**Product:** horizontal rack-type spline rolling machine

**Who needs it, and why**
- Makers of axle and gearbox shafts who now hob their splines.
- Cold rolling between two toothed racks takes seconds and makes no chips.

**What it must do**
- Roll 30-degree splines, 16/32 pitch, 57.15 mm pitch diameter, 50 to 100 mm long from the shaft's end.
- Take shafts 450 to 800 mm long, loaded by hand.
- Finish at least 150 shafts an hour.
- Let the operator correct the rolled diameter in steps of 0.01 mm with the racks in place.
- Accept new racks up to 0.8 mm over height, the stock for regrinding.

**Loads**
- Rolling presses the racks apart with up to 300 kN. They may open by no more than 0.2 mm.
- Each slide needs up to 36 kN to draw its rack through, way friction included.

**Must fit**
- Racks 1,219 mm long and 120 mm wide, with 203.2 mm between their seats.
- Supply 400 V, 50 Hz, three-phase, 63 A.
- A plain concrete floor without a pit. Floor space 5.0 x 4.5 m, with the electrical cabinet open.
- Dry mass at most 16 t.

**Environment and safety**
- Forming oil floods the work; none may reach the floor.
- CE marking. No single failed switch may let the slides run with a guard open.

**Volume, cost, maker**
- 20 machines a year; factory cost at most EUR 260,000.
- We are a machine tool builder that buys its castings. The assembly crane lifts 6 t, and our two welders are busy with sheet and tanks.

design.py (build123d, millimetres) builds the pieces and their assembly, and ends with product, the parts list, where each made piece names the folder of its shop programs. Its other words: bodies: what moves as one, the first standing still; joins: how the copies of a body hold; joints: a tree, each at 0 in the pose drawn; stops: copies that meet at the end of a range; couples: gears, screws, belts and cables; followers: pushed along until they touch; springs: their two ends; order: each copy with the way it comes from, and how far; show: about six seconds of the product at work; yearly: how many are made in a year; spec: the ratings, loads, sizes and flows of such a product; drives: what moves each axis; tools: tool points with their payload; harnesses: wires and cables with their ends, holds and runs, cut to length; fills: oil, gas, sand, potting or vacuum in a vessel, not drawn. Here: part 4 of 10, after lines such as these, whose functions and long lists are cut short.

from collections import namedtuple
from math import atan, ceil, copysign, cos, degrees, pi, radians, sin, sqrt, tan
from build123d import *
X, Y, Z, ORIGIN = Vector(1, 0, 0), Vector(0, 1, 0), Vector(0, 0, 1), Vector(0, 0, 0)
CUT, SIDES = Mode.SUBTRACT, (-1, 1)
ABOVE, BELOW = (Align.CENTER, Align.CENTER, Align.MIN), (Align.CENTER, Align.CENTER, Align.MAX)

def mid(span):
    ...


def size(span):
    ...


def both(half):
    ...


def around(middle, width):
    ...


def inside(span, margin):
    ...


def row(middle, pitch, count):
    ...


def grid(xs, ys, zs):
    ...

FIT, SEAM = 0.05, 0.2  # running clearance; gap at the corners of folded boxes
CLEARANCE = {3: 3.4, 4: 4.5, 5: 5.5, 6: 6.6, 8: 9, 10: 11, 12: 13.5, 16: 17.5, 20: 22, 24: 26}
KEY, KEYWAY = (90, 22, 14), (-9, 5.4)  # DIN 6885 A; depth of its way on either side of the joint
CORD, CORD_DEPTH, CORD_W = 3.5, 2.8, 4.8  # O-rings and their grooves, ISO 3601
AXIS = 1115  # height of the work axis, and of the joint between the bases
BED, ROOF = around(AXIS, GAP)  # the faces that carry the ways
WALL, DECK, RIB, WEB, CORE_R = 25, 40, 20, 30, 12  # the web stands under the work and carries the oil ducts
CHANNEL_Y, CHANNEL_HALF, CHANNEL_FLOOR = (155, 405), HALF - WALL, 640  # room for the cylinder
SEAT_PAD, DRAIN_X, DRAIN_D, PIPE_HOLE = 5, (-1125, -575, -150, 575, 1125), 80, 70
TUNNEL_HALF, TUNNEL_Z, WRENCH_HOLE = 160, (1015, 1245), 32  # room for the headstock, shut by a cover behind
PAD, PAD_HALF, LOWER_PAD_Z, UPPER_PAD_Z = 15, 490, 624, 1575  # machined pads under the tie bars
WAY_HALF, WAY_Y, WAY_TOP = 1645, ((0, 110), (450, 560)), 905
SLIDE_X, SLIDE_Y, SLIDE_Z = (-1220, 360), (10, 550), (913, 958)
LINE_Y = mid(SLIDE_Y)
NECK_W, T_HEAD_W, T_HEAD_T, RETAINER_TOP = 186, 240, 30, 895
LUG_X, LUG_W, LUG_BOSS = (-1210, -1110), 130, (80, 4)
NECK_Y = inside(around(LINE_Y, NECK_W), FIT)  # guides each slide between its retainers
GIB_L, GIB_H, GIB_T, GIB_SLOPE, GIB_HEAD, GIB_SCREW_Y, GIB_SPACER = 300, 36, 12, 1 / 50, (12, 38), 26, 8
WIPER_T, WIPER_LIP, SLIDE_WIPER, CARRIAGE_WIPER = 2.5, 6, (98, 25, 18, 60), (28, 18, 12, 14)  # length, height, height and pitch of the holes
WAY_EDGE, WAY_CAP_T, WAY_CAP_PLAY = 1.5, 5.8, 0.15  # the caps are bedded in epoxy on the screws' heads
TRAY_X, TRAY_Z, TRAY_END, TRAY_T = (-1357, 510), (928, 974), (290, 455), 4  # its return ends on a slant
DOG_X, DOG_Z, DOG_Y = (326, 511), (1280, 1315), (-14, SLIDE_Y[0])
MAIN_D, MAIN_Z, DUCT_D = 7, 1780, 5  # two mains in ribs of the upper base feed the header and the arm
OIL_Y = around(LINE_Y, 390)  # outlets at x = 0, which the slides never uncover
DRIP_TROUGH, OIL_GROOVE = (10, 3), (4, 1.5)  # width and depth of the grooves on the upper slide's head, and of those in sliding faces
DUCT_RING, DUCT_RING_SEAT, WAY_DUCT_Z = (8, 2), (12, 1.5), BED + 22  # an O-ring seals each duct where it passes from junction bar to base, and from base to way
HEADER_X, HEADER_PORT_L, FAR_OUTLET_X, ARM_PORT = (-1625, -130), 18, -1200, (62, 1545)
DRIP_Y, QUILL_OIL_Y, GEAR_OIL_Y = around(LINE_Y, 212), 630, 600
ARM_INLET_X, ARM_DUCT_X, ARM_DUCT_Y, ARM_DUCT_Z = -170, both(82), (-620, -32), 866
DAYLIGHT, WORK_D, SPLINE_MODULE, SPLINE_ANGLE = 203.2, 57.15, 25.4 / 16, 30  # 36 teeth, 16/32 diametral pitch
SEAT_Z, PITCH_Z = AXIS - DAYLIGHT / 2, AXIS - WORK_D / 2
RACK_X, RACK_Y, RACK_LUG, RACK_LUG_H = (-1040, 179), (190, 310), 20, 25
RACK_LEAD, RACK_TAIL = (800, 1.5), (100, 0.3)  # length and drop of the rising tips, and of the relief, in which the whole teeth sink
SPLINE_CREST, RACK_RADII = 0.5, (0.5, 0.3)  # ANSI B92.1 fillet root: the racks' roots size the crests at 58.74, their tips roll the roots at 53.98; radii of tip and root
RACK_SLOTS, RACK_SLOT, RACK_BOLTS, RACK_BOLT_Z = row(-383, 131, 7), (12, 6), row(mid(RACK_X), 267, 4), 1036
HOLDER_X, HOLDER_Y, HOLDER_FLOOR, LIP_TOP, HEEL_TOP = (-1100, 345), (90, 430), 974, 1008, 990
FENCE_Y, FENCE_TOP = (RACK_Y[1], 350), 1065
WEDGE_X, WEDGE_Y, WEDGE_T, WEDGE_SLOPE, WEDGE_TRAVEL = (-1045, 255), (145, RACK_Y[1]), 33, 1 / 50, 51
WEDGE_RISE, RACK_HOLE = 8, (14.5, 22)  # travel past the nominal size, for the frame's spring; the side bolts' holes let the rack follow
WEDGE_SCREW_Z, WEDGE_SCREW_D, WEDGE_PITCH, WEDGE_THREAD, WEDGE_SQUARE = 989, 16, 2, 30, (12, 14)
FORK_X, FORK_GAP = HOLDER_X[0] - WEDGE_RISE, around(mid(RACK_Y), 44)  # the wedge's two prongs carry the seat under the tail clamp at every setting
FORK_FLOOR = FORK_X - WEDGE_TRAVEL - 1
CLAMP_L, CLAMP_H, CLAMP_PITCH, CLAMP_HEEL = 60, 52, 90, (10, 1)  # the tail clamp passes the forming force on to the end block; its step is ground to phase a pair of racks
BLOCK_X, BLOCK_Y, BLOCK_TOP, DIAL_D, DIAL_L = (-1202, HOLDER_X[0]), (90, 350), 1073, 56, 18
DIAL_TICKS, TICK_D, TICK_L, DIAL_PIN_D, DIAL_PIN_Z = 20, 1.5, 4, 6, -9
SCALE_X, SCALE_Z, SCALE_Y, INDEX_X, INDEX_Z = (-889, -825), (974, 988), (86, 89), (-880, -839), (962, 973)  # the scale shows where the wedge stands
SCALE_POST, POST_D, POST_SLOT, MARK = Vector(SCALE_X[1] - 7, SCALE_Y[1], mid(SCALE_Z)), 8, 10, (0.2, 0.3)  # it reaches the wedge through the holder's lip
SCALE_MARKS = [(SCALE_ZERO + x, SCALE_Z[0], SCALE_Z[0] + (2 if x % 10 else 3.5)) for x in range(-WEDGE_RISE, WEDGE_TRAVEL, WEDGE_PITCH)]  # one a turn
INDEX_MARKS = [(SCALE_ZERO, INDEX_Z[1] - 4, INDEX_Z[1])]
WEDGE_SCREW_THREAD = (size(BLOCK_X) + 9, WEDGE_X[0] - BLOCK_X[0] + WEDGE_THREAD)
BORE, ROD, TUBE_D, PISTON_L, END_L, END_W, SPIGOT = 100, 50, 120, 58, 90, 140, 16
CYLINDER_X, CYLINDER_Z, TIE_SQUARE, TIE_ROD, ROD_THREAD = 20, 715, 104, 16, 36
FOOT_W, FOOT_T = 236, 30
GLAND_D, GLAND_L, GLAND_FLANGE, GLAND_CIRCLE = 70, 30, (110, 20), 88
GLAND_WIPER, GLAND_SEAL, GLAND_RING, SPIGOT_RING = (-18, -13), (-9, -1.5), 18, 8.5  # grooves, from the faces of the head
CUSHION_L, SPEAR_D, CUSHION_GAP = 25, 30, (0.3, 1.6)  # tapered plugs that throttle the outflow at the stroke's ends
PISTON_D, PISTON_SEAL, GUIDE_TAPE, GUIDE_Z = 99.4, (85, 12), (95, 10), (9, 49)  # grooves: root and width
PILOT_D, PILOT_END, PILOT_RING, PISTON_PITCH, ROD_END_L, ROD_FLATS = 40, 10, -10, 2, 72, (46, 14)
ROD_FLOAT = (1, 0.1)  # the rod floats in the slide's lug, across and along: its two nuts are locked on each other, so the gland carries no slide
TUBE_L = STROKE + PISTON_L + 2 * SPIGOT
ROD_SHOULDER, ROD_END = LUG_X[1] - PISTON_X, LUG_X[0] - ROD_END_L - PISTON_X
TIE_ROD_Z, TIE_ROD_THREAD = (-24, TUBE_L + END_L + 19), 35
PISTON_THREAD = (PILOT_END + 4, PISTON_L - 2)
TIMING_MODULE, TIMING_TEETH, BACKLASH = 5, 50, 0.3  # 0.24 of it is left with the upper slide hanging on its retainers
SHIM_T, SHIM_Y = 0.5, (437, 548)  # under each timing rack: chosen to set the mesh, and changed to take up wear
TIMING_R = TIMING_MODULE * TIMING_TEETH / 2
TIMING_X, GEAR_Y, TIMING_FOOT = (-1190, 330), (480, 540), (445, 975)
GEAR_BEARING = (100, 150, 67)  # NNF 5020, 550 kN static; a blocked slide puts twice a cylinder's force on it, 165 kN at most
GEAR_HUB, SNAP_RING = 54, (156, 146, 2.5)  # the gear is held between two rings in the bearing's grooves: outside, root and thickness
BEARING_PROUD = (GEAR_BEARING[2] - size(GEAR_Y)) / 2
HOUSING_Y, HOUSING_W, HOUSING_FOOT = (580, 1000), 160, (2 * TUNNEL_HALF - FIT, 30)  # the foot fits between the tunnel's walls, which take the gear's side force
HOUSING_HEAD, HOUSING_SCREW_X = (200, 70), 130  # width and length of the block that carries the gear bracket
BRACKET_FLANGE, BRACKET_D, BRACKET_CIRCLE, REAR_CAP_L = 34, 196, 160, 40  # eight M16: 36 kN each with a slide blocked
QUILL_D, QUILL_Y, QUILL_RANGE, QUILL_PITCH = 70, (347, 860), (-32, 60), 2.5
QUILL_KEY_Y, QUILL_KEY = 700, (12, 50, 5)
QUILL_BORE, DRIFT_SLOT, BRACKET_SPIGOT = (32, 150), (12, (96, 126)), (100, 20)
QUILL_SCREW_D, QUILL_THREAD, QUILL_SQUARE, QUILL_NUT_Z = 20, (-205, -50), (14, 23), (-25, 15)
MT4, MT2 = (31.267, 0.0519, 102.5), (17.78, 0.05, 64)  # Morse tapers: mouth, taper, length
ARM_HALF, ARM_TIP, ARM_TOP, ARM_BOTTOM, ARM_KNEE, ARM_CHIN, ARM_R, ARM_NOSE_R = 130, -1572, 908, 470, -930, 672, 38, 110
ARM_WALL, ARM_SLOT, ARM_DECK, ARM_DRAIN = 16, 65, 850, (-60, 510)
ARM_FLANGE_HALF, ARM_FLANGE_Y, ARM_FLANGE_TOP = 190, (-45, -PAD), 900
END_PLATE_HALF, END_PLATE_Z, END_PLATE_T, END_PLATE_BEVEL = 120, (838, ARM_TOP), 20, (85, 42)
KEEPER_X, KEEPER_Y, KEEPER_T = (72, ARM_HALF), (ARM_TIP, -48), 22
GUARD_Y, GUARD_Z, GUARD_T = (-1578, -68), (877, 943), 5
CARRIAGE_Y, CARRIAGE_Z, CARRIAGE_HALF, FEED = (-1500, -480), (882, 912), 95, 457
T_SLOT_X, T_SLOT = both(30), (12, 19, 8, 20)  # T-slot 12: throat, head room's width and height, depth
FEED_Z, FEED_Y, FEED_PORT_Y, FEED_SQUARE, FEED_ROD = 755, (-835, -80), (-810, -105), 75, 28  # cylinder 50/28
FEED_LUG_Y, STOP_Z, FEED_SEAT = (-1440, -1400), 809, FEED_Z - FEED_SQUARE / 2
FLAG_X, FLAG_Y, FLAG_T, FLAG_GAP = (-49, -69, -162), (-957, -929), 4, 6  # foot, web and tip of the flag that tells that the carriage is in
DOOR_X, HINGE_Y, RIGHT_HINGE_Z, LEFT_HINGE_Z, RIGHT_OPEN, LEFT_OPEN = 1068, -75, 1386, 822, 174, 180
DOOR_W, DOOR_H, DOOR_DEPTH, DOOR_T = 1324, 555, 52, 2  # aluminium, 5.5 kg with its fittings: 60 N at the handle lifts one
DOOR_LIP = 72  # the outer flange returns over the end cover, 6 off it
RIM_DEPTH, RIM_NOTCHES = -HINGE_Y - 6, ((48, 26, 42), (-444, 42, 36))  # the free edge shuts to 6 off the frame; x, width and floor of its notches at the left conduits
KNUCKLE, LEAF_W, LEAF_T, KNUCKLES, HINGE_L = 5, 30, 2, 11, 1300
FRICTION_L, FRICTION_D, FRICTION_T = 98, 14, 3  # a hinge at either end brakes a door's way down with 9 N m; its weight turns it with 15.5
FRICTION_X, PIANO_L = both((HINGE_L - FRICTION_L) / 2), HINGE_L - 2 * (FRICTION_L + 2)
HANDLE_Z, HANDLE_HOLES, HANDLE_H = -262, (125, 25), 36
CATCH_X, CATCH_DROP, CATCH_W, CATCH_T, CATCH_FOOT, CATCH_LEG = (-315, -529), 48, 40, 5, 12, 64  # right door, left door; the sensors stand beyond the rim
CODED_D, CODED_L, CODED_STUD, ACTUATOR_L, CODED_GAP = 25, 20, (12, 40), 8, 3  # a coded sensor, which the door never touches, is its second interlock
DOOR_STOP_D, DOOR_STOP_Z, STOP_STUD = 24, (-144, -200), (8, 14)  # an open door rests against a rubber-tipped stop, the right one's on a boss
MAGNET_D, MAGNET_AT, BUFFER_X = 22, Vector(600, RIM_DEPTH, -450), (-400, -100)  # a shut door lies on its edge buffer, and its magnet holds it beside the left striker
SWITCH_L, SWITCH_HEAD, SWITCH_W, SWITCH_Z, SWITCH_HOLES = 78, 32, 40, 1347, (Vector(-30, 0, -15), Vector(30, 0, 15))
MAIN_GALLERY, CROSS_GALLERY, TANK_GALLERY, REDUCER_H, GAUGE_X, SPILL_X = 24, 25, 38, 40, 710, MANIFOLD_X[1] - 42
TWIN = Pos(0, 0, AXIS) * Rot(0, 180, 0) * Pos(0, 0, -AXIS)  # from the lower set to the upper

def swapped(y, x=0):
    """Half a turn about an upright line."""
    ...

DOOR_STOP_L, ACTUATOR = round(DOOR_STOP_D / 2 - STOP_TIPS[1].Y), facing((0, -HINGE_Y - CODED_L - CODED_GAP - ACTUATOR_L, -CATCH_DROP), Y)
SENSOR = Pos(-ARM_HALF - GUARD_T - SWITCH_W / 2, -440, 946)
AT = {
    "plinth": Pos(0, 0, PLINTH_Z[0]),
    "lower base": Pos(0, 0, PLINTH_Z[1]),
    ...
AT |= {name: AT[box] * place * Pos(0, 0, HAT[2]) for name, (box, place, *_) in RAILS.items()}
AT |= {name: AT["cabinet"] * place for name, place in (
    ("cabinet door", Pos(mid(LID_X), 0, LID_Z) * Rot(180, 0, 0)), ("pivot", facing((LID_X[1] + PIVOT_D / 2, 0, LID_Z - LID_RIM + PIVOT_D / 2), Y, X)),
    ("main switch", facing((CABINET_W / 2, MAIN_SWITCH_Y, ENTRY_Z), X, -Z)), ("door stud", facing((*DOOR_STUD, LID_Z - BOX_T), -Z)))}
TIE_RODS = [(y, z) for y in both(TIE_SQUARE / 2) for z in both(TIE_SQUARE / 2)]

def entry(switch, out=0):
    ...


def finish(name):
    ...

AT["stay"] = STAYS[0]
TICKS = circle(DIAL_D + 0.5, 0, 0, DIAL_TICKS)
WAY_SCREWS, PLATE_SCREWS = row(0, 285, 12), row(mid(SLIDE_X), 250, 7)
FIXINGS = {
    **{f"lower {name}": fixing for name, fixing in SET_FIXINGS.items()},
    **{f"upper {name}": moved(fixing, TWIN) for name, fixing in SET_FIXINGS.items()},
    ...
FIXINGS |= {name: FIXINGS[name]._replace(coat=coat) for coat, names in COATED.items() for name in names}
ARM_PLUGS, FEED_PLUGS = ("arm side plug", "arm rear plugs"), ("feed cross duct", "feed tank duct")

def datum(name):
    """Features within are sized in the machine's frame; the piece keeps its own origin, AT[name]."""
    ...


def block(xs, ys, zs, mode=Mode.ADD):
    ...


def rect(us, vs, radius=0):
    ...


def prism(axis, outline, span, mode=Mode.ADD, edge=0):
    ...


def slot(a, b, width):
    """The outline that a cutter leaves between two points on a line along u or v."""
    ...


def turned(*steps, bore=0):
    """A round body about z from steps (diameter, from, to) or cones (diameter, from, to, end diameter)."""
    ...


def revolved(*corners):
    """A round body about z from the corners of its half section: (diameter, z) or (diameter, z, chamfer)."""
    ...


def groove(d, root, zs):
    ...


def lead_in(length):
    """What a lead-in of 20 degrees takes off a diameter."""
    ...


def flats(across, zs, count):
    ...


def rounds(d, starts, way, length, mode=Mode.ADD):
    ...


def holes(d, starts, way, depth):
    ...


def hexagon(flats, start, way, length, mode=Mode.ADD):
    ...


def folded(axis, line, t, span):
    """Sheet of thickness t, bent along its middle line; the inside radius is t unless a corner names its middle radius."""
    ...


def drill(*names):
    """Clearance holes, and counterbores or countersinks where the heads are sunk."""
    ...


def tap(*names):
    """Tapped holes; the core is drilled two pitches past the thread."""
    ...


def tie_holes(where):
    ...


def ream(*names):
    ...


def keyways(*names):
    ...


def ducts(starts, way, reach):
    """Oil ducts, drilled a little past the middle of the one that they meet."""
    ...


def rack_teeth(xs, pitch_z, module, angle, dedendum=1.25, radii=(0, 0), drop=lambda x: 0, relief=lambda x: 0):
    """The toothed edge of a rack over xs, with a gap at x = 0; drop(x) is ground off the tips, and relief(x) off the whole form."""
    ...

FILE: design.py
def make_door(notches=()):
    t, u = DOOR_T, (DOOR_W - DOOR_T) / 2
    face, lip, bottom = KNUCKLE + t / 2, RIM_DEPTH - t / 2, t / 2 - DOOR_H
    with BuildPart() as door:
        folded("z", [(-u, DOOR_DEPTH), (-u, face), (u, face), (u, lip), (DOOR_W / 2 - DOOR_LIP, lip)], t, (2 * t - DOOR_H, -KNUCKLE))
        folded("x", [(face, -KNUCKLE), (face, bottom), (RIM_DEPTH, bottom)], t, both(DOOR_W / 2 - 2 * t))
        for s, depth in zip(SIDES, (DOOR_DEPTH, RIM_DEPTH - 3 * t)):
            block(around(s * u, t), (KNUCKLE + 3 * t, depth), (-DOOR_H, -KNUCKLE))
        block(both(DOOR_W / 2 - t - SEAM), (KNUCKLE + 3 * t, RIM_DEPTH), around(bottom, t))
        block((-DOOR_W / 2, PAD_HALF + 4 - DOOR_X), (RIM_DEPTH - PAD, RIM_DEPTH), around(bottom, t), CUT)  # clear of the tie bar's pad
        for x, width, floor in notches:
            block(around(x, width), (floor, RIM_DEPTH), around(bottom, t), CUT)
        with datum("door"):
            drill("right handle", "right magnet")
    return door.part


def make_left_door():
    return make_door(RIM_NOTCHES)


def make_door_striker():
    y, reach = KNUCKLE + 1.5 * DOOR_T, -HINGE_Y - SWITCH_W / 2 - 7
    with BuildPart() as striker:  # presses the interlock's roller when the door is shut
        folded("x", [(y, -34), (y, -14), (reach, -14), (reach, 5)], DOOR_T, both(10))
    return striker.part


def make_catch_plate():
    y, z = ACTUATOR.position.Y - CATCH_T / 2, -CATCH_T / 2
    with BuildPart() as plate:  # z = 0 is the door's rim
        folded("x", [(CATCH_FOOT, z), (y, z, 2 * CATCH_T), (y, -CATCH_LEG)], CATCH_T, both(CATCH_W / 2))
        with datum("catch plate"):
            tap("actuator")
    return plate.part


def make_door_sensor():
    d, length = CODED_STUD
    with BuildPart() as sensor:  # its lead leaves through the stud
        revolved((0, -length), (d, -length), (d, 0), (CODED_D - 8, 0), (CODED_D - 8, 8), (CODED_D, 8, 1), (CODED_D, CODED_L, 0.5), (0, CODED_L))
        hexagon(19, ORIGIN, Z, 7)
    return sensor.part


def make_door_actuator():
    with BuildPart() as actuator:
        turned((5, -CATCH_T, 0), (CODED_D, 0, ACTUATOR_L))
        flats(22, (0, ACTUATOR_L), 2)
    return actuator.part


def make_door_magnet():
    with BuildPart() as magnet:
        revolved((4, 0), (MAGNET_D, 0), (MAGNET_D, -HINGE_Y - RIM_DEPTH, 1), (0, -HINGE_Y - RIM_DEPTH), (0, 5), (4, 5))
    return magnet.part


def make_edge_buffer():
    with BuildPart() as buffer:  # the rim's edge lies on y = 0
        prism("x", rect((-10, -HINGE_Y - RIM_DEPTH), both(1.5 * DOOR_T), 1.5), both(size(BUFFER_X) / 2))
        block(both(size(BUFFER_X) / 2), (-10, 0), both(DOOR_T / 2), CUT)
    return buffer.part


def make_door_stop(length):
    (d, stud), tip = STOP_STUD, length - DOOR_STOP_D
    with BuildPart() as stop:  # in one with its rubber tip
        turned((d, -stud, 0), (32, 0, 4), (32, 4, 14, 16), (16, 14, tip), (DOOR_STOP_D, tip, length))
        fillet(stop.edges().sort_by(Axis.Z)[-1], DOOR_STOP_D / 2 - SEAM)
        flats(13, (18, 30), 2)
    return stop.part


def make_hinge_leaf(up):
    """A leaf of the piano hinge; the fixed one, up, carries the pin."""
    pitch = PIANO_L / KNUCKLES
    with BuildPart() as leaf:
        block(both(PIANO_L / 2), (KNUCKLE - LEAF_T, KNUCKLE), (up * KNUCKLE, up * LEAF_W))
        for x in row(0, pitch, KNUCKLES)[up < 0::2]:
            rounds(2 * KNUCKLE - SEAM, [(x - (pitch - SEAM) / 2, 0, 0)], X, pitch - SEAM)
            block(around(x, pitch - SEAM), (KNUCKLE - LEAF_T, KNUCKLE), (0, up * KNUCKLE))
        rounds(KNUCKLE, [(-PIANO_L / 2, 0, 0)], X, PIANO_L, Mode.ADD if up > 0 else CUT)
    return leaf.part


def make_friction_leaf(up):
    """A leaf of the friction hinge, whose barrel holds the friction bands and their one-way clutch."""
    pitch, ys = FRICTION_L / 3, (KNUCKLE - FRICTION_T, KNUCKLE)
    with BuildPart() as leaf:
        block(both(FRICTION_L / 2), ys, (up * FRICTION_D / 2, up * LEAF_W))
        for x in row(0, pitch, 3)[up < 0::2]:
            rounds(FRICTION_D - SEAM, [(x - (pitch - SEAM) / 2, 0, 0)], X, pitch - SEAM)
            block(around(x, pitch - SEAM), ys, (0, up * FRICTION_D / 2))
        rounds(8, [(-FRICTION_L / 2, 0, 0)], X, FRICTION_L, Mode.ADD if up > 0 else CUT)
    return leaf.part


def make_door_handle():
    half = HANDLE_HOLES[0] / 2
    with BuildPart() as handle:
        folded("z", [(-half, KNUCKLE - 6), (-half, KNUCKLE + 5 - HANDLE_H), (half, KNUCKLE + 5 - HANDLE_H), (half, KNUCKLE - 6)], 10, around(HANDLE_Z, 16))
        for s in SIDES:
            prism("y", rect(around(s * half, 16), around(HANDLE_Z, 40), 6), (KNUCKLE - 8, KNUCKLE))
        with datum("door"):
            tap("right handle")
    return handle.part


# ---------------------------------------------------------------- Ways, slides and tooling

def way_bar():
    """A way that lies as the lower front one does."""
    (front, rear), edge = WAY_Y[0], WAY_EDGE
    prism("x", [(front, BED), (rear, BED), (rear, WAY_TOP - edge), (rear - edge, WAY_TOP), (front + edge, WAY_TOP), (front, WAY_TOP - edge)], both(WAY_HALF))
    drill("lower ways")
    ream("lower ways")
    holes(DUCT_D, [(0, OIL_Y[0], BED)], Z, WAY_TOP - BED)
    holes(DUCT_RING_SEAT[0], [(0, OIL_Y[0], BED)], Z, DUCT_RING_SEAT[1])
    tap("way eyes")


def make_way():
    with BuildPart() as way, datum("way"):
        way_bar()
    return way.part


def make_upper_front_way():
    inlet = (-HEADER_X[0], OIL_Y[0], BED)
    with BuildPart() as way, datum("way"):
        way_bar()
        holes(DUCT_RING_SEAT[0], [inlet], Z, DUCT_RING_SEAT[1])  # a duct from its end leads the header's oil to the far outlet
        ducts([inlet], Z, WAY_DUCT_Z - BED)
        holes(MAIN_D, [(WAY_HALF, OIL_Y[0], WAY_DUCT_Z)], -X, WAY_HALF + FAR_OUTLET_X + DUCT_D)
        ducts([(-FAR_OUTLET_X, OIL_Y[0], WAY_TOP)], -Z, WAY_TOP - WAY_DUCT_Z)
        with Locations(TWIN):
            tap("switches", "way duct")
    return way.part


def make_retainer():
    with BuildPart() as retainer, datum("retainer"):
        block(both(WAY_HALF), (WAY_Y[0][1], LINE_Y - NECK_W / 2), (BED, RETAINER_TOP))
        drill("lower retainers")
        tap("retainer eyes")
    return retainer.part

def slide_casting():
    """The plate, the guide under it, and the lug that the piston rod pulls."""
    (low, high), (boss, proud) = around(LINE_Y, LUG_W), LUG_BOSS
    (back, front), root = inside(LUG_X, proud), BED - T_HEAD_T
    with BuildPart() as slide, datum("slide"):
        block(SLIDE_X, SLIDE_Y, SLIDE_Z)
        block(SLIDE_X, NECK_Y, (root, SLIDE_Z[0]))
        block(SLIDE_X, around(LINE_Y, T_HEAD_W), (root, BED - FIT))  # by this head the retainers carry the upper slide, and keep the lower from rearing
        prism("x", [(low, root), (low, CYLINDER_Z - 55, 45), (high, CYLINDER_Z - 55, 45), (high, root)], (back, front))
        prism("y", [(front, root - WALL), (front, root, WALL), (front + WALL, root), (front + WALL, root + 1), (back, root + 1), (back, root - WALL)], (low, high))
        rounds(boss, [(LUG_X[0], LINE_Y, CYLINDER_Z)], X, size(LUG_X))
    return slide.part


def make_slide(side):
    casting, reach = slide_casting(), GIB_L + 2 * GIB_SPACER
    guide, floor = NECK_Y[0], BED - FIT
    with BuildPart() as slide:
        add(casting)
        with datum("slide"):
            for s, x in zip(SIDES, SLIDE_X):  # tapered seats for the gibs
                prism("z", [(x, guide), (x, guide + GIB_T), (x - s * reach, guide + GIB_T - GIB_SLOPE * reach), (x - s * reach, guide)], (floor, SLIDE_Z[0]), CUT)
            holes(ROD_THREAD + 2 * ROD_FLOAT[0], [(LUG_X[0], LINE_Y, CYLINDER_Z)], X, size(LUG_X))
            keyways("holder", "timing rack", "end block")
            tap("lower bearing plates", "lower holder", "lower end block", "lower timing rack", "lower wipers")  # the holder's holes also take lifting eyes
            if side == "lower":
                tap("tray", "lower gibs")
            else:
                for y in DRIP_Y:  # troughs catch the drips and lead them to the retainers
                    prism("z", slot(*((x, y) for x in inside(SLIDE_X, 30)), DRIP_TROUGH[0]), (BED - T_HEAD_T, BED - T_HEAD_T + DRIP_TROUGH[1]), CUT)
                holes(DUCT_D, grid(PLATE_SCREWS[1::2], DRIP_Y, BED), -Z, T_HEAD_T)
                with Locations(TWIN):
                    tap("dogs", "upper gibs")
    return slide.part


def make_lower_slide():
    return make_slide("lower")


def make_upper_slide():
    return make_slide("upper")


def make_gib():
    neck, (thick, wide) = -GIB_SPACER, GIB_HEAD
    with BuildPart() as gib:  # wear is taken up by grinding the spacer under its head
        prism("z", [(neck - thick, 0), (GIB_L, 0), (GIB_L, GIB_T - GIB_SLOPE * GIB_L), (neck, GIB_T - GIB_SLOPE * neck, 5.5), (neck, wide), (neck - thick, wide)], both(GIB_H / 2))
        with datum("gib"):
            drill("lower gibs")
    return gib.part


def make_gib_spacer():
    return make_ring(16, CLEARANCE[8], GIB_SPACER)


def make_wiper(length, height, hole_z, pitch):
    with BuildPart() as wiper:  # its back lies on y = 0, its lip on the way at z = 0
        prism("x", [(0, 2), (0, height), (-WIPER_T, height), (-WIPER_T, 6), (-WIPER_LIP, 0.8), (-WIPER_LIP, 0), (1 - WIPER_LIP, 0), (-1.5, 2)], both(length / 2))
        holes(CLEARANCE[4], grid(both(pitch / 2), 0, hole_z), -Y, WIPER_T)
    return wiper.part


def make_bearing_plate():
    width, depth = OIL_GROOVE
    across = [[(mid(xs), y) for y in (SLIDE_Y[0] + 12, OIL_Y[0])] for xs in zip(PLATE_SCREWS, PLATE_SCREWS[1:])]
    with BuildPart() as plate, datum("bearing plate"):
        block(SLIDE_X, (SLIDE_Y[0], WAY_Y[0][1] - 1), (WAY_TOP, SLIDE_Z[0]))
        for ends in ([(x, OIL_Y[0]) for x in inside(SLIDE_X, 20)], *across):
            prism("z", slot(*ends, width), (WAY_TOP, WAY_TOP + depth), CUT)
        drill("lower bearing plates")
    return plate.part


def make_splash_tray():
    y = SLIDE_Y[0] - TRAY_T / 2
    with BuildPart() as tray, datum("tray"):
        folded("z", [(TRAY_X[0], y), (TRAY_X[1], y), (TRAY_X[1], TRAY_END[1])], TRAY_T, TRAY_Z)
        prism("x", [*((end, TRAY_Z[0]) for end in TRAY_END), (TRAY_END[1], TRAY_Z[1] - 2 * TRAY_T)], around(TRAY_X[1], TRAY_T), CUT)
        drill("tray")
    return tray.part


def make_trip_dog():
    x, (front, back) = DOG_X[0], DOG_Y
    with BuildPart() as dog, datum("dog"):
        prism("z", [(x - 40, back), (x - 40, front + 8), (x - 20, front), (x + 20, front), (x + 40, front + 8), (x + 40, back)], DOG_Z)
        drill("dogs")
    return dog.part


def make_rack_holder():
    base = SLIDE_Z[1]
    with BuildPart() as holder, datum("holder"):
        prism("x", [(HOLDER_Y[0], base), (HOLDER_Y[1], base), (HOLDER_Y[1], HEEL_TOP), (FENCE_Y[1], HEEL_TOP), (FENCE_Y[1], FENCE_TOP), (FENCE_Y[0], FENCE_TOP),
                    (FENCE_Y[0], HOLDER_FLOOR), (WEDGE_Y[0], HOLDER_FLOOR), (WEDGE_Y[0], LIP_TOP), (HOLDER_Y[0], LIP_TOP)], HOLDER_X)
        prism("y", post_slot(), (HOLDER_Y[0], WEDGE_Y[0]), CUT)
        drill("lower holder")
        keyways("holder")
        tap("lower rack", "lower clamps", "lower seat", "lower index", "holder eyes")
    return holder.part


def post_slot():
    return slot(*((SCALE_POST.X - x, SCALE_POST.Z) for x in (-WEDGE_RISE, WEDGE_TRAVEL)), POST_SLOT)


def make_marked_plate(name, xs, zs, back, marks):
    (width, depth), front = MARK, SCALE_Y[0]
    with BuildPart() as plate, datum(name):
        block(xs, (front, back), zs)
        for x, *span in marks:
            block(around(x, width), (front, front + depth), span, CUT)
        drill(f"lower {name}")
    return plate.part


def make_wedge_scale():
    return make_marked_plate("scale", SCALE_X, SCALE_Z, SCALE_Y[1], SCALE_MARKS)


def make_wedge_index():
    return make_marked_plate("index", INDEX_X, INDEX_Z, HOLDER_Y[0], INDEX_MARKS)


def wedge_face(xs):
    return [(x, HOLDER_FLOOR + WEDGE_T - WEDGE_SLOPE * (x - WEDGE_X[0])) for x in xs]


def wedge_slots():
    """Outlines of the fork's gap, of the window that the wedge screw's tip runs into, and of the slots that pass the screws of clamps and seat."""
    window = rect((WEDGE_X[0] + WEDGE_THREAD, WEDGE_X[0] + WEDGE_THREAD + WEDGE_TRAVEL + WEDGE_RISE), around(mid(RACK_Y), 30), 6)
    passing = [seat.position for name in ("lower clamps", "lower seat") for seat in FIXINGS[name].seats]
    return [rect((FORK_X - 12, WEDGE_X[0]), FORK_GAP, 6), window, *(slot((p.X - WEDGE_RISE - 1, p.Y), (p.X + WEDGE_TRAVEL + 1, p.Y), 12) for p in passing)]


def fork_pockets():
    """Outlines of the pockets in the end block that the wedge's prongs run into."""
    return [rect(inside(ys, -1), (HOLDER_FLOOR - 7, HOLDER_FLOOR + WEDGE_T + 7), 10.5) for ys in ((WEDGE_Y[0], FORK_GAP[0]), (FORK_GAP[1], WEDGE_Y[1]))]


def make_wedge():
    with BuildPart() as wedge, datum("wedge"):
        prism("y", [*wedge_face((FORK_X, WEDGE_X[1])), (WEDGE_X[1], HOLDER_FLOOR), (FORK_X, HOLDER_FLOOR)], inside(WEDGE_Y, FIT))
        for outline in wedge_slots():
            prism("z", outline, (HOLDER_FLOOR, SEAT_Z), CUT)
        tap("wedge", "lower scale")
    return wedge.part


def make_rack_seat():
    xs = (BLOCK_X[1], WEDGE_X[1])  # it butts on the end block while the wedge moves under it
    with BuildPart() as seat, datum("wedge"):
        prism("y", [*wedge_face(xs), (xs[1], SEAT_Z), (xs[0], SEAT_Z)], inside(WEDGE_Y, FIT))
        drill("lower clamps", "lower seat")
    return seat.part


def tooth_drop(x):
    """The tips rise to full height along the lead."""
    return max(0, RACK_LEAD[1] * (1 - (RACK_X[1] - x) / RACK_LEAD[0]))


def tooth_relief(x):
    """Tips, flanks and roots fall away at the tail, and release the work."""
    return max(0, RACK_TAIL[1] * (1 - (x - RACK_X[0]) / RACK_TAIL[0]))


def make_forming_rack():
    (tail, lead), lug = RACK_X, SEAT_Z + RACK_LUG_H
    with BuildPart() as rack, datum("rack"):
        prism("y", [(tail - RACK_LUG, SEAT_Z), (tail - RACK_LUG, lug), (tail, lug),
                    *rack_teeth(RACK_X, PITCH_Z, SPLINE_MODULE, SPLINE_ANGLE, SPLINE_CREST, RACK_RADII, tooth_drop, tooth_relief),
                    (lead, lug), (lead + RACK_LUG, lug), (lead + RACK_LUG, SEAT_Z)], RACK_Y)
        with Locations(grid(RACK_SLOTS, 0, 0)):
            prism("y", slot((0, SEAT_Z), (0, PITCH_Z - 18), RACK_SLOT[0]), (RACK_Y[0], RACK_Y[0] + RACK_SLOT[1]), CUT)
        for d, depth in zip(RACK_HOLE, (size(RACK_Y), FIXINGS["lower rack"].sink)):  # these holes also take the sling's pins
            holes(d, grid(RACK_BOLTS, RACK_Y[0], RACK_BOLT_Z), Y, depth)
    return rack.part


def make_rack_clamp():
    back, step, nose, lug = RACK_X[0] - CLAMP_L, RACK_X[0] - RACK_LUG, RACK_X[0] - 1, SEAT_Z + RACK_LUG_H
    heel, relief = back + CLAMP_HEEL[0], SEAT_Z + CLAMP_HEEL[1]
    with BuildPart() as clamp, datum("rack"):  # it stands on its heel, so that the screws press its nose on to the rack's lug
        prism("y", [(back, SEAT_Z), (heel, SEAT_Z), (heel, relief), (step, relief), (step, lug), (nose, lug), (nose, SEAT_Z + CLAMP_H), (back, SEAT_Z + CLAMP_H)], RACK_Y)
        drill("lower clamps")
    return clamp.part


def make_end_block():
    index = WEDGE_SCREW_Z + DIAL_D / 2
    with BuildPart() as end, datum("end block"):
        block(BLOCK_X, BLOCK_Y, (SLIDE_Z[1], BLOCK_TOP))
        holes(WEDGE_SCREW_D, [AT["wedge screw"].position], X, size(BLOCK_X))
        holes(30, [(BLOCK_X[1], mid(RACK_Y), WEDGE_SCREW_Z)], -X, 6)
        prism("x", slot((mid(RACK_Y), index), (mid(RACK_Y), index + 10), 2), (BLOCK_X[0], BLOCK_X[0] + 0.5), CUT)  # the mark that the dial is read at
        for outline in fork_pockets():
            prism("x", outline, (FORK_FLOOR, BLOCK_X[1]), CUT)
        keyways("end block")
        drill("lower end block")
        tap("end block eye")
    return end.part


def make_wedge_screw():
    d, (square, length) = WEDGE_SCREW_D, WEDGE_SQUARE
    head, collar, (neck, tip) = -DIAL_L - length, size(BLOCK_X) - 6, WEDGE_SCREW_THREAD
    with BuildPart() as screw:
        revolved((0, head), (d - FIT, head, 1), (d - FIT, collar), (28, collar, 0.5), (28, collar + 10, 0.5), (d - 3, collar + 10), (d - 3, neck), (d, neck), (d, tip, 1.5), (0, tip))
        flats(square, (head, -DIAL_L), 4)
        holes(DIAL_PIN_D, [(-d / 2, 0, DIAL_PIN_Z)], X, d)
    return screw.part


def make_wedge_dial():
    with BuildPart() as dial:  # a tick is 0.002 of rack height
        revolved((WEDGE_SCREW_D, -DIAL_L), (DIAL_D, -DIAL_L, 2), (DIAL_D, -FIT), (WEDGE_SCREW_D, -FIT, 0.5))
        holes(DIAL_PIN_D, [(-DIAL_D / 2, 0, DIAL_PIN_Z)], X, DIAL_D)
        holes(TICK_D, TICKS, -Z, TICK_L)
    return dial.part


def make_timing_rack():
    sole = SLIDE_Z[1] + SHIM_T
    with BuildPart() as rack, datum("timing rack"):
        prism("y", [(TIMING_X[0], sole), *rack_teeth(TIMING_X, AXIS - TIMING_R, TIMING_MODULE, 20), (TIMING_X[1], sole)], GEAR_Y)
        block(TIMING_X, (TIMING_FOOT[0], GEAR_Y[0]), (sole, TIMING_FOOT[1]))
        block(around(mid(TIMING_X), KEY[1]), (TIMING_FOOT[0], GEAR_Y[1]), (sole, SLIDE_Z[1] + KEYWAY[1]), CUT)  # its key bears one cylinder's whole force
        drill("lower timing rack")
    return rack.part


def make_timing_shim():
    with BuildPart() as shim, datum("timing rack"):
        prism("z", rect(TIMING_X, SHIM_Y, 3), (SLIDE_Z[1], SLIDE_Z[1] + SHIM_T))
        keyways("timing rack")
        drill("lower timing rack")
    return shim.part


# ---------------------------------------------------------------- Main cylinders: z along the rod, x toward the port, y up

def cylinder_end(way, bore):
    """A block with feet and a port; its spigot enters the tube along way."""
    floor, zs, d = CHANNEL_FLOOR - CYLINDER_Z, (0, -way * END_L), BORE - FIT
    side = [(FOOT_W / 2, floor), (FOOT_W / 2, floor + FOOT_T, 2), (END_W / 2, floor + FOOT_T, 8.5), (END_W / 2, END_W / 2, 2)]
    prism("z", [*side, *((-x, *rest) for x, *rest in side[::-1])], zs)
    revolved((bore, 0), (d, 0), *groove(d, BORE - 2 * CORD_DEPTH, around(way * SPIGOT_RING, way * CORD_W)), (d, way * SPIGOT, 1), (bore, way * SPIGOT, 1))
    holes(CROSS_GALLERY, [(0, 0, mid(zs))], X, END_W / 2)


def make_cylinder_head():
    with BuildPart() as head:
        cylinder_end(1, GLAND_D)
        holes(GLAND_D, [ORIGIN], -Z, END_L)
        chamfer(head.faces().sort_by(Axis.Z)[0].inner_wires()[0].edges(), 1.5)
        with datum("head"):
            drill("lower cylinder")
            keyways("cylinder")
            tap("tie rods", "cylinder ports", "lower gland")
    return head.part


def make_cylinder_cap():
    with BuildPart() as end:
        cylinder_end(-1, SPEAR_D)
        holes(SPEAR_D, [ORIGIN], Z, END_L / 2 + 13)
        holes(CLEARANCE[TIE_ROD], [(*p, 0) for p in TIE_RODS], Z, END_L)
        with datum("cap"):
            drill("lower cylinder")
            tap("cylinder ports")
    return end.part


def make_rod_gland():
    d, (flange, thick) = GLAND_D - FIT, GLAND_FLANGE
    with BuildPart() as gland:  # guides the rod, and comes out with its seals while the tie rods stay tight
        revolved((ROD + 4, -thick), (flange, -thick, 1), (flange, 0, 0.5), (d, 0), *groove(d, GLAND_D - 2 * CORD_DEPTH, around(GLAND_RING, CORD_W)),
                 (d, GLAND_L - 3), (d - lead_in(3), GLAND_L), (ROD, GLAND_L, 1), *groove(ROD, ROD_SEAL_OD, GLAND_SEAL[::-1]),
                 *groove(ROD, ROD + 8, GLAND_WIPER[::-1])[:3], (ROD + 4, GLAND_WIPER[0]))
        with datum("gland"):
            drill("lower gland")
    return gland.part


def make_rod_wiper():
    outer, inner = GLAND_WIPER
    with BuildPart() as wiper:
        revolved((ROD + 1, inner), (ROD + 8, inner), (ROD + 8, outer), (ROD + 3.6, outer), (ROD + 0.6, outer - 3), (ROD - 0.8, outer - 3), (ROD + 1, outer))
    return wiper.part


def make_ring(outer, bore, length):
    with BuildPart() as ring:
        turned((outer, 0, length), bore=bore)
    return ring.part


def make_cylinder_tube():
    mouth = BORE + lead_in(4)
    with BuildPart() as barrel:
        revolved((mouth, 0), (TUBE_D, 0, 1), (TUBE_D, TUBE_L, 1), (mouth, TUBE_L), (BORE, TUBE_L - 4), (BORE, 4))
    return barrel.part


def make_tie_rod():
    with BuildPart() as rod:  # M16 at both ends
        revolved((0, TIE_ROD_Z[0]), *((TIE_ROD, z, 1.5) for z in TIE_ROD_Z), (0, TIE_ROD_Z[1]))
    return rod.part


def make_piston():
    (near, far), (root, width) = (groove(PISTON_D, GUIDE_TAPE[0], around(z, GUIDE_TAPE[1])) for z in GUIDE_Z), PISTON_SEAL
    with BuildPart() as piston:
        revolved((PILOT_D + lead_in(3), -CUSHION_L), (GLAND_D - CUSHION_GAP[1], -CUSHION_L, 1), (GLAND_D - CUSHION_GAP[0], 0), (PISTON_D, 0, 1),
                 *near, *groove(PISTON_D, root, around(PISTON_L / 2, width)), *far, (PISTON_D, PISTON_L, 1),
                 (ROD_THREAD, PISTON_L), (ROD_THREAD, PILOT_END), (PILOT_D, PILOT_END), (PILOT_D, 3 - CUSHION_L))
        with datum("piston"):
            tap("piston lock")
    return piston.part


def make_piston_rod():
    d, pilot, (first, last) = ROD - FIT, PILOT_D - FIT, PISTON_THREAD
    with BuildPart() as rod:
        revolved((0, ROD_END), (ROD_THREAD, ROD_END, 3), (ROD_THREAD, ROD_SHOULDER), (d - lead_in(4), ROD_SHOULDER), (d, ROD_SHOULDER + 4), (d, -CUSHION_L),
                 (pilot, -CUSHION_L), *groove(pilot, PILOT_D - 2 * CORD_DEPTH, around(PILOT_RING, CORD_W)), (pilot, PILOT_END - 2, 1),
                 (ROD_THREAD - 3, PILOT_END - 2), (ROD_THREAD - 3, first), (ROD_THREAD, first), (ROD_THREAD, last, 1.5),
                 (SPEAR_D - CUSHION_GAP[0], last), (SPEAR_D - CUSHION_GAP[1], PISTON_L + CUSHION_L, 1), (0, PISTON_L + CUSHION_L))
        flats(ROD_FLATS[0], (ROD_SHOULDER, ROD_SHOULDER + ROD_FLATS[1]), 2)
    return rod.part


# ---------------------------------------------------------------- Timing gear and headstock

def make_timing_gear():
    width, base = GEAR_Y[1] - GEAR_Y[0], TIMING_R * cos(radians(20))
    root, tip = TIMING_R - 1.25 * TIMING_MODULE, TIMING_R + TIMING_MODULE

    def flank(r, side, tooth):
        roll = sqrt((r / base) ** 2 - 1)
        half = (pi * TIMING_MODULE / 2 - BACKLASH) / (2 * TIMING_R) + tan(radians(20)) - radians(20) - roll + atan(roll)
        return Vector(0, r, 0).rotate(Axis.Z, side * degrees(half) + 360 * tooth / TIMING_TEETH)

    edges = []
    for k in range(TIMING_TEETH):
        edges += [Edge.make_three_point_arc(*(flank(r, -1, k) for r in (root, TIMING_R, tip))), Edge.make_line(flank(tip, -1, k), flank(tip, 1, k)),
                  Edge.make_three_point_arc(*(flank(r, 1, k) for r in (tip, TIMING_R, root))), Edge.make_line(flank(root, 1, k), flank(root, -1, k + 1))]
    with BuildPart() as gear:
        extrude(Face(Wire(edges)), width, dir=Z)
        holes(GEAR_BEARING[1] - 0.03, [ORIGIN], Z, width)  # N7
        holes(SNAP_RING[0] + 14, grid(0, 0, (0, (width + GEAR_HUB) / 2)), Z, (width - GEAR_HUB) / 2)
        chamfer([edge for edge in gear.edges().filter_by(GeomType.CIRCLE) if edge.is_closed and edge.radius < GEAR_BEARING[1] / 2], 0.5)
    return gear.part


def make_gear_bracket():
    nose, seat, back, bore, flange = SEAM - BEARING_PROUD, size(GEAR_Y) + BEARING_PROUD, HOUSING_Y[0] - GEAR_Y[0], QUILL_D + 1, BRACKET_D
    spigot, end = BRACKET_SPIGOT[0] - FIT, back + BRACKET_SPIGOT[1]
    with BuildPart() as bracket:  # the journal ends short of the bearing, so that the cap clamps it
        revolved((bore, nose, 0.5), (GEAR_BEARING[0], nose, 1), (GEAR_BEARING[0], seat), (112, seat), (112, back - BRACKET_FLANGE), (flange, back - BRACKET_FLANGE, 1),
                 (flange, back, 1), (spigot, back), (spigot, end, 1), (bore, end, 0.5))
        with datum("gear bracket"):
            drill("gear bracket")
            tap("gear cap")
    return bracket.part


def make_gear_bearing_outer_ring():
    d, half, (_, root, t) = GEAR_BEARING[1], (GEAR_BEARING[2] - 1) / 2, SNAP_RING
    with BuildPart() as ring:
        revolved((116.6, -half), (d, -half, 0.5), *(corner for z in both((GEAR_HUB + t) / 2) for corner in groove(d, root, around(z, t))), (d, half, 0.5), (116.6, half))
    return ring.part


def make_snap_ring():
    d, root, t = SNAP_RING
    with BuildPart() as ring:
        turned((d, -t / 2, t / 2), bore=root)
        block((0, d), both(4), both(t), CUT)
    return ring.part


def make_gear_cap():
    front, back = -BEARING_PROUD - 10, -BEARING_PROUD
    with BuildPart() as ring:
        revolved((QUILL_D + 1, front, 0.5), (112, front, 1), (112, back), (QUILL_D + 1, back))
        with datum("gear bracket"):
            drill("gear cap")
    return ring.part


def housing_casting():
    half, head, foot, seat, top = HOUSING_W / 2, HOUSING_HEAD[0] / 2, HOUSING_FOOT[0] / 2, TUNNEL_Z[0], AXIS + HOUSING_W / 2
    side = [(foot, seat), (foot, seat + HOUSING_FOOT[1]), (half, seat + HOUSING_FOOT[1], 8), (half, top, 40)]
    with BuildPart() as housing, datum("housing"):
        prism("y", [*side, *((-x, *rest) for x, *rest in side[::-1])], HOUSING_Y)
        prism("y", rect(both(half - 20), around(seat, 20), 8), HOUSING_Y, CUT)  # it stands on two strips
        prism("y", [(-head, seat), (head, seat), (head, AXIS + head, 60), (-head, AXIS + head, 60)], (HOUSING_Y[0], HOUSING_Y[0] + HOUSING_HEAD[1]))
    return housing.part


def make_headstock_housing():
    casting, top = housing_casting(), AXIS + HOUSING_W / 2
    with BuildPart() as housing:
        add(casting)
        with datum("housing"):
            holes(QUILL_D, [(0, HOUSING_Y[0], AXIS)], Y, size(HOUSING_Y))
            holes(BRACKET_SPIGOT[0], [(0, HOUSING_Y[0], AXIS)], Y, BRACKET_SPIGOT[1] + 1)
            prism("z", rect(both(QUILL_KEY[0] / 2), around(QUILL_KEY_Y, QUILL_KEY[1]), QUILL_KEY[0] / 2), (AXIS, top), CUT)
            holes(20, [(0, QUILL_OIL_Y, AXIS + HOUSING_HEAD[0] / 2)], -Z, 10)  # cup under the drip
            holes(DUCT_D + 1, [(0, QUILL_OIL_Y, AXIS)], Z, HOUSING_HEAD[0] / 2)
            drill("housing")
            ream("housing")
            tap("gear bracket", "quill key", "rear cap", "housing eye")
    return housing.part


def make_quill():
    length, (width, key, depth) = QUILL_Y[1] - QUILL_Y[0], QUILL_KEY
    with BuildPart() as quill:
        revolved((0, 0), (50, 0), (QUILL_D - FIT, 20), (QUILL_D - FIT, length, 1), (QUILL_BORE[0], length, 0.5), (QUILL_BORE[0], length + QUILL_NUT_Z[0] - 5),
                 (0, length + QUILL_NUT_Z[0] - 5))
        Cone(MT4[0] / 2, (MT4[0] - MT4[1] * (MT4[2] + 5)) / 2, MT4[2] + 5, align=ABOVE, mode=CUT)  # Morse 4 socket
        holes(QUILL_SCREW_D + 4, [(0, 0, length)], -Z, QUILL_BORE[1])
        prism("x", rect(both(DRIFT_SLOT[0] / 2), DRIFT_SLOT[1], DRIFT_SLOT[0] / 2), both(QUILL_D / 2), CUT)  # for the drift that frees the centre
        with datum("quill"):
            prism("z", rect(both(width / 2), (QUILL_KEY_Y - key / 2 - QUILL_RANGE[1], QUILL_KEY_Y + key / 2 - QUILL_RANGE[0]), width / 2),
                  (AXIS + QUILL_D / 2 - depth, AXIS + QUILL_D / 2), CUT)
            tap("quill nut")
    return quill.part


def make_quill_key():
    width, length, depth = QUILL_KEY
    with BuildPart() as key:
        prism("z", rect(both(28), both(length / 2 + 5), 4), (0, 10))
        prism("z", rect(both((width - FIT) / 2), both((length - FIT) / 2), width / 2), ((QUILL_D - HOUSING_W) / 2 - depth + 0.5, 0))
        with datum("quill key"):
            drill("quill key")
    return key.part


def make_quill_nut():
    pilot, (tip, back) = QUILL_BORE[0] - FIT, QUILL_NUT_Z
    with BuildPart() as nut:
        revolved((QUILL_SCREW_D, tip), (pilot, tip, 1), (pilot, 0), (QUILL_D - 4, 0, 0.5), (QUILL_D - 4, back, 1), (QUILL_SCREW_D, back))
        with datum("quill nut"):
            drill("quill nut")
    return nut.part


def make_quill_screw():
    d, (tip, neck), collar = QUILL_SCREW_D, QUILL_THREAD, (-THRUST_H - 10, -THRUST_H)
    square = (REAR_CAP_L + 22, REAR_CAP_L + 22 + QUILL_SQUARE[1])
    with BuildPart() as screw:  # M20, with a square for the wrench
        revolved((0, tip), (d, tip, 2), *groove(d, d - 4, (neck, neck + 6)), (d, collar[0]), *((THRUST_OD - 1, z, 0.5) for z in collar),
                 (THRUST_SEAT, -THRUST_H), (THRUST_SEAT, -THRUST_H / 2), (d, 0), (d, square[0] - 1), (d - 2, square[0]), (d - 2, square[1], 1), (0, square[1]))
        flats(QUILL_SQUARE[0], square, 4)
    return screw.part


def make_headstock_cap():
    seat = THRUST_OD + FIT  # of the thrust bearing 51104
    with BuildPart() as end:
        revolved((seat, -3, 0.5), (QUILL_D - FIT, -3, 0.5), (QUILL_D - FIT, 0), (130, 0, 0.5), (130, 18, 1), (50, 18), (50, REAR_CAP_L, 1),
                 (24, REAR_CAP_L, 0.5), (24, REAR_CAP_L - 25), (THRUST_HB, REAR_CAP_L - 25), (THRUST_HB, 0), (seat, 0))
        with datum("rear cap"):
            drill("rear cap")
    return end.part


def make_collar():
    with BuildPart() as collar:
        turned((40, 0, 15), bore=20)
        holes(6, [(0, 0, 7.5)], X, 20)
    return collar.part


def make_centre(taper, reach):
    """A 60 degree centre on a Morse shank; z = 0 is the socket's mouth."""
    d, narrowing, length = taper
    cone = (d - 1) / 2 / tan(radians(30))
    with BuildPart() as centre:
        turned((d - narrowing * length, -length, 0, d), (d, 0, reach - cone), (d, reach - cone, reach, 1))
    return centre.part


# ---------------------------------------------------------------- Arm and carriage

def arm_body(wall, top):
    """The arm's outside, or with a wall the room within it."""
    with BuildPart() as body:
        prism("x", [(ARM_FLANGE_Y[0], top), (ARM_TIP + wall, top), (ARM_TIP + wall, ARM_CHIN + 0.75 * wall, ARM_NOSE_R - wall),
                    (ARM_KNEE, ARM_BOTTOM + wall, ARM_NOSE_R - wall), (ARM_FLANGE_Y[0], ARM_BOTTOM + wall)], both(ARM_HALF - wall))
        sides = [e for e in body.edges() if abs(e.center().X) > 1 and e.center().Z < top - 1 and e.center().Y < ARM_FLANGE_Y[0] - 1]
        fillet(sides, ARM_R - wall)
    return body.part


def arm_casting():
    outside, room = arm_body(0, ARM_TOP), arm_body(ARM_WALL, ARM_DECK)
    with BuildPart() as arm, datum("arm"):
        add(outside)
        add(room, mode=CUT)
        prism("y", rect(both(ARM_FLANGE_HALF), (ARM_BOTTOM, ARM_FLANGE_TOP), 12), ARM_FLANGE_Y)
        for y in inside(FEED_Y, -5):  # cross ribs with pads that carry the cylinder
            prism("x", rect(around(y, 24), (ARM_BOTTOM + 120, FEED_SEAT - SEAT_PAD - 1), 8), both(ARM_HALF - ARM_WALL + 1))
            prism("x", rect(around(y, 50), (FEED_SEAT - 35, FEED_SEAT - SEAT_PAD), 4), both(ARM_HALF - ARM_WALL + 1))
            block(both(FEED_SQUARE / 2 + 4), around(y, 40), (FEED_SEAT - 2 * SEAT_PAD, FEED_SEAT))
        block(both(CARRIAGE_HALF), (ARM_TIP, ARM_FLANGE_Y[1]), (CARRIAGE_Z[0], ARM_TOP), CUT)
        prism("z", rect(both(ARM_SLOT), (FEED_LUG_Y[0] - 80, ARM_FLANGE_Y[0] - 2), 10), (ARM_DECK - 1, ARM_TOP), CUT)
    return arm.part


def make_arm():
    casting, (front, back) = arm_casting(), ARM_FLANGE_Y
    conduit_port = finish("Sensor conduit").position
    with BuildPart() as arm:
        add(casting)
        with datum("arm"):
            holes(38, grid(ARM_HALF, FEED_PORT_Y, FEED_Z), -X, ARM_WALL)
            holes(14, [conduit_port], -Z, 32)  # the sensor's cable leaves behind the flange
            holes(12, [(conduit_port.X, back, conduit_port.Z - 24)], -Y, back - conduit_port.Y)
            holes(DUCT_D + 2, [(-ARM_FLANGE_HALF, ARM_DUCT_Y[1], ARM_DUCT_Z)], X, ARM_FLANGE_HALF + ARM_DUCT_X[1] + DUCT_D)
            ducts([(ARM_INLET_X, front, ARM_DUCT_Z)], Y, ARM_DUCT_Y[1] - front)
            holes(DUCT_D + 1, grid(ARM_DUCT_X, back, ARM_DUCT_Z), -Y, back - ARM_DUCT_Y[0] + DUCT_D)
            ducts(grid(ARM_DUCT_X, ARM_DUCT_Y[0], CARRIAGE_Z[0]), -Z, CARRIAGE_Z[0] - ARM_DUCT_Z)
            holes(24, [(ARM_DRAIN[0], back, ARM_DRAIN[1])], -Y, back - front)  # forming oil runs back through the base
            drill("arm")
            ream("arm")
            tap("stop screw", "core plug", "sensor conduit", "arm inlet", "arm outlets", *ARM_PLUGS,
                "feed cylinder", "keepers", "end plate", "right guard", "left guard", "conduit clips", "flange clip", "tie mounts")  # the keepers' holes also take lifting eyes
    return arm.part


def make_arm_end_plate():
    (bottom, top), half = END_PLATE_Z, END_PLATE_HALF
    with BuildPart() as plate, datum("end plate"):
        prism("y", [(-half, bottom, 8), (half, bottom), (half, top), (END_PLATE_BEVEL[0] - half, top), (-half, top - END_PLATE_BEVEL[1], 8)], (ARM_TIP - END_PLATE_T, ARM_TIP))
        drill("end plate")
        tap("switch bracket")
    return plate.part


def make_switch_bracket():
    rear, top = entry("carriage out").Y, entry("carriage out").Z - SWITCH_W / 2
    with BuildPart() as bracket, datum("switch bracket"):
        prism("x", [(ARM_TIP, ARM_TOP), (ARM_TIP, top), (rear, top), (rear, top - 14), (ARM_TIP - END_PLATE_T, top - 14), (ARM_TIP - END_PLATE_T, ARM_TOP)], both(22))
        drill("switch bracket")
        tap("arm switch")
    return bracket.part


def make_keeper():
    with BuildPart() as keeper, datum("keeper"):
        block(KEEPER_X, KEEPER_Y, (ARM_TOP, ARM_TOP + KEEPER_T))
        drill("keepers")
    return keeper.part


def make_arm_guard(side):
    with BuildPart() as guard, datum("guard"):
        prism("x", rect(GUARD_Y, GUARD_Z, 3), (ARM_HALF, ARM_HALF + GUARD_T))
        drill("right guard")
        if side < 0:
            with Locations(swapped(mid(GUARD_Y))):
                tap("sensor")
                tie_holes("arm")
    return guard.part


def make_right_arm_guard():
    return make_arm_guard(1)


def make_left_arm_guard():
    return make_arm_guard(-1)


def make_carriage():
    (throat, width, height, depth), top = T_SLOT, CARRIAGE_Z[1]
    with BuildPart() as carriage, datum("carriage"):
        block(both(CARRIAGE_HALF - FIT), CARRIAGE_Y, (CARRIAGE_Z[0], ARM_TOP - FIT))
        block(both(KEEPER_X[0] - 1), CARRIAGE_Y, CARRIAGE_Z)
        for x in T_SLOT_X:  # T-slot 12, DIN 650
            block(around(x, throat), CARRIAGE_Y, (top - depth, top), CUT)
            block(around(x, width), CARRIAGE_Y, (top - depth, top - depth + height), CUT)
        for x in ARM_DUCT_X:
            prism("z", slot(*((x, y) for y in inside(CARRIAGE_Y, 25)), OIL_GROOVE[0]), (CARRIAGE_Z[0], CARRIAGE_Z[0] + OIL_GROOVE[1]), CUT)
        drill("feed lug")
        tap("carriage wipers", "flag")
    return carriage.part


def make_feed_lug():
    top = CARRIAGE_Z[0]
    with BuildPart() as lug, datum("feed lug"):
        prism("y", [(2 - ARM_SLOT, top), (2 - ARM_SLOT, top - 35), (-28, FEED_Z - 28, 16), (28, FEED_Z - 28, 16), (ARM_SLOT - 2, top - 35), (ARM_SLOT - 2, top)], FEED_LUG_Y)
        holes(21, [(0, FEED_LUG_Y[0], FEED_Z)], Y, FEED_LUG_Y[1] - FEED_LUG_Y[0])
        tap("feed lug")
    return lug.part


def make_feed_cylinder():
    floor, (front, rear) = FEED_Z - FEED_SQUARE / 2, FEED_Y
    with BuildPart() as barrel, datum("feed cylinder"):
        rounds(60, [(0, front, FEED_Z)], Y, rear - front)
        rounds(10, grid(both(26), front, around(FEED_Z, 52)), Y, rear - front)
        for end, foot in (((front, front + 50), (front - 24, front)), ((rear - 50, rear), (rear, rear + 24))):
            block(both(FEED_SQUARE / 2), end, around(FEED_Z, FEED_SQUARE))
            block(both(FEED_SQUARE / 2), foot, (floor, floor + 16))
        holes(FEED_ROD + 2 * FIT, [(0, front, FEED_Z)], Y, 200)
        holes(50, [(0, front + 200, FEED_Z)], Y, FEED + 40)
        holes(20, grid(FEED_SQUARE / 2, FEED_PORT_Y, FEED_Z), -X, 16)
        drill("feed cylinder")
    return barrel.part


def make_feed_rod():
    shoulder = FEED_LUG_Y[1] - FEED_Y[0]
    with BuildPart() as rod:
        turned((20, shoulder - 62, shoulder), (FEED_ROD, shoulder, 200), (50 - 2 * FIT, 200, 240))
    return rod.part

def make_t_nut():
    with BuildPart() as nut:  # DIN 508, M10 for slot 12; z = 0 is its shoulder
        block(both(9), both(9), (-7, 0))
        block(both(5.8), both(9), (0, 7))
        holes(10, [(0, 0, -7)], Z, 14)
    return nut.part


def make_carriage_dog():
    with BuildPart() as dog:
        block((-34, 32), both(15), (0, 27))
        prism("x", [(0, 0), (0, 27), (-45, 27, 12), (-72, 40), (-92, 40), (-108, 32), (-108, 22), (-15, 9, 8.5), (-15, 0)], (2, 16))  # finger that lifts the switch's roller
        with datum("trip"):
            drill("trip")
    return dog.part


def make_sensor_flag():
    (foot, web, tip), low, high = FLAG_X, CARRIAGE_Z[1] + FLAG_T / 2, SENSOR.position.Z + SWITCH_W / 2 + FLAG_GAP + FLAG_T / 2
    with BuildPart() as flag, datum("flag"):  # at the end of the feed it stands over the proximity switch's head, which looks up
        folded("y", [(foot, low), (web, low), (web, high), (tip, high)], FLAG_T, FLAG_Y)
        drill("flag")
    return flag.part
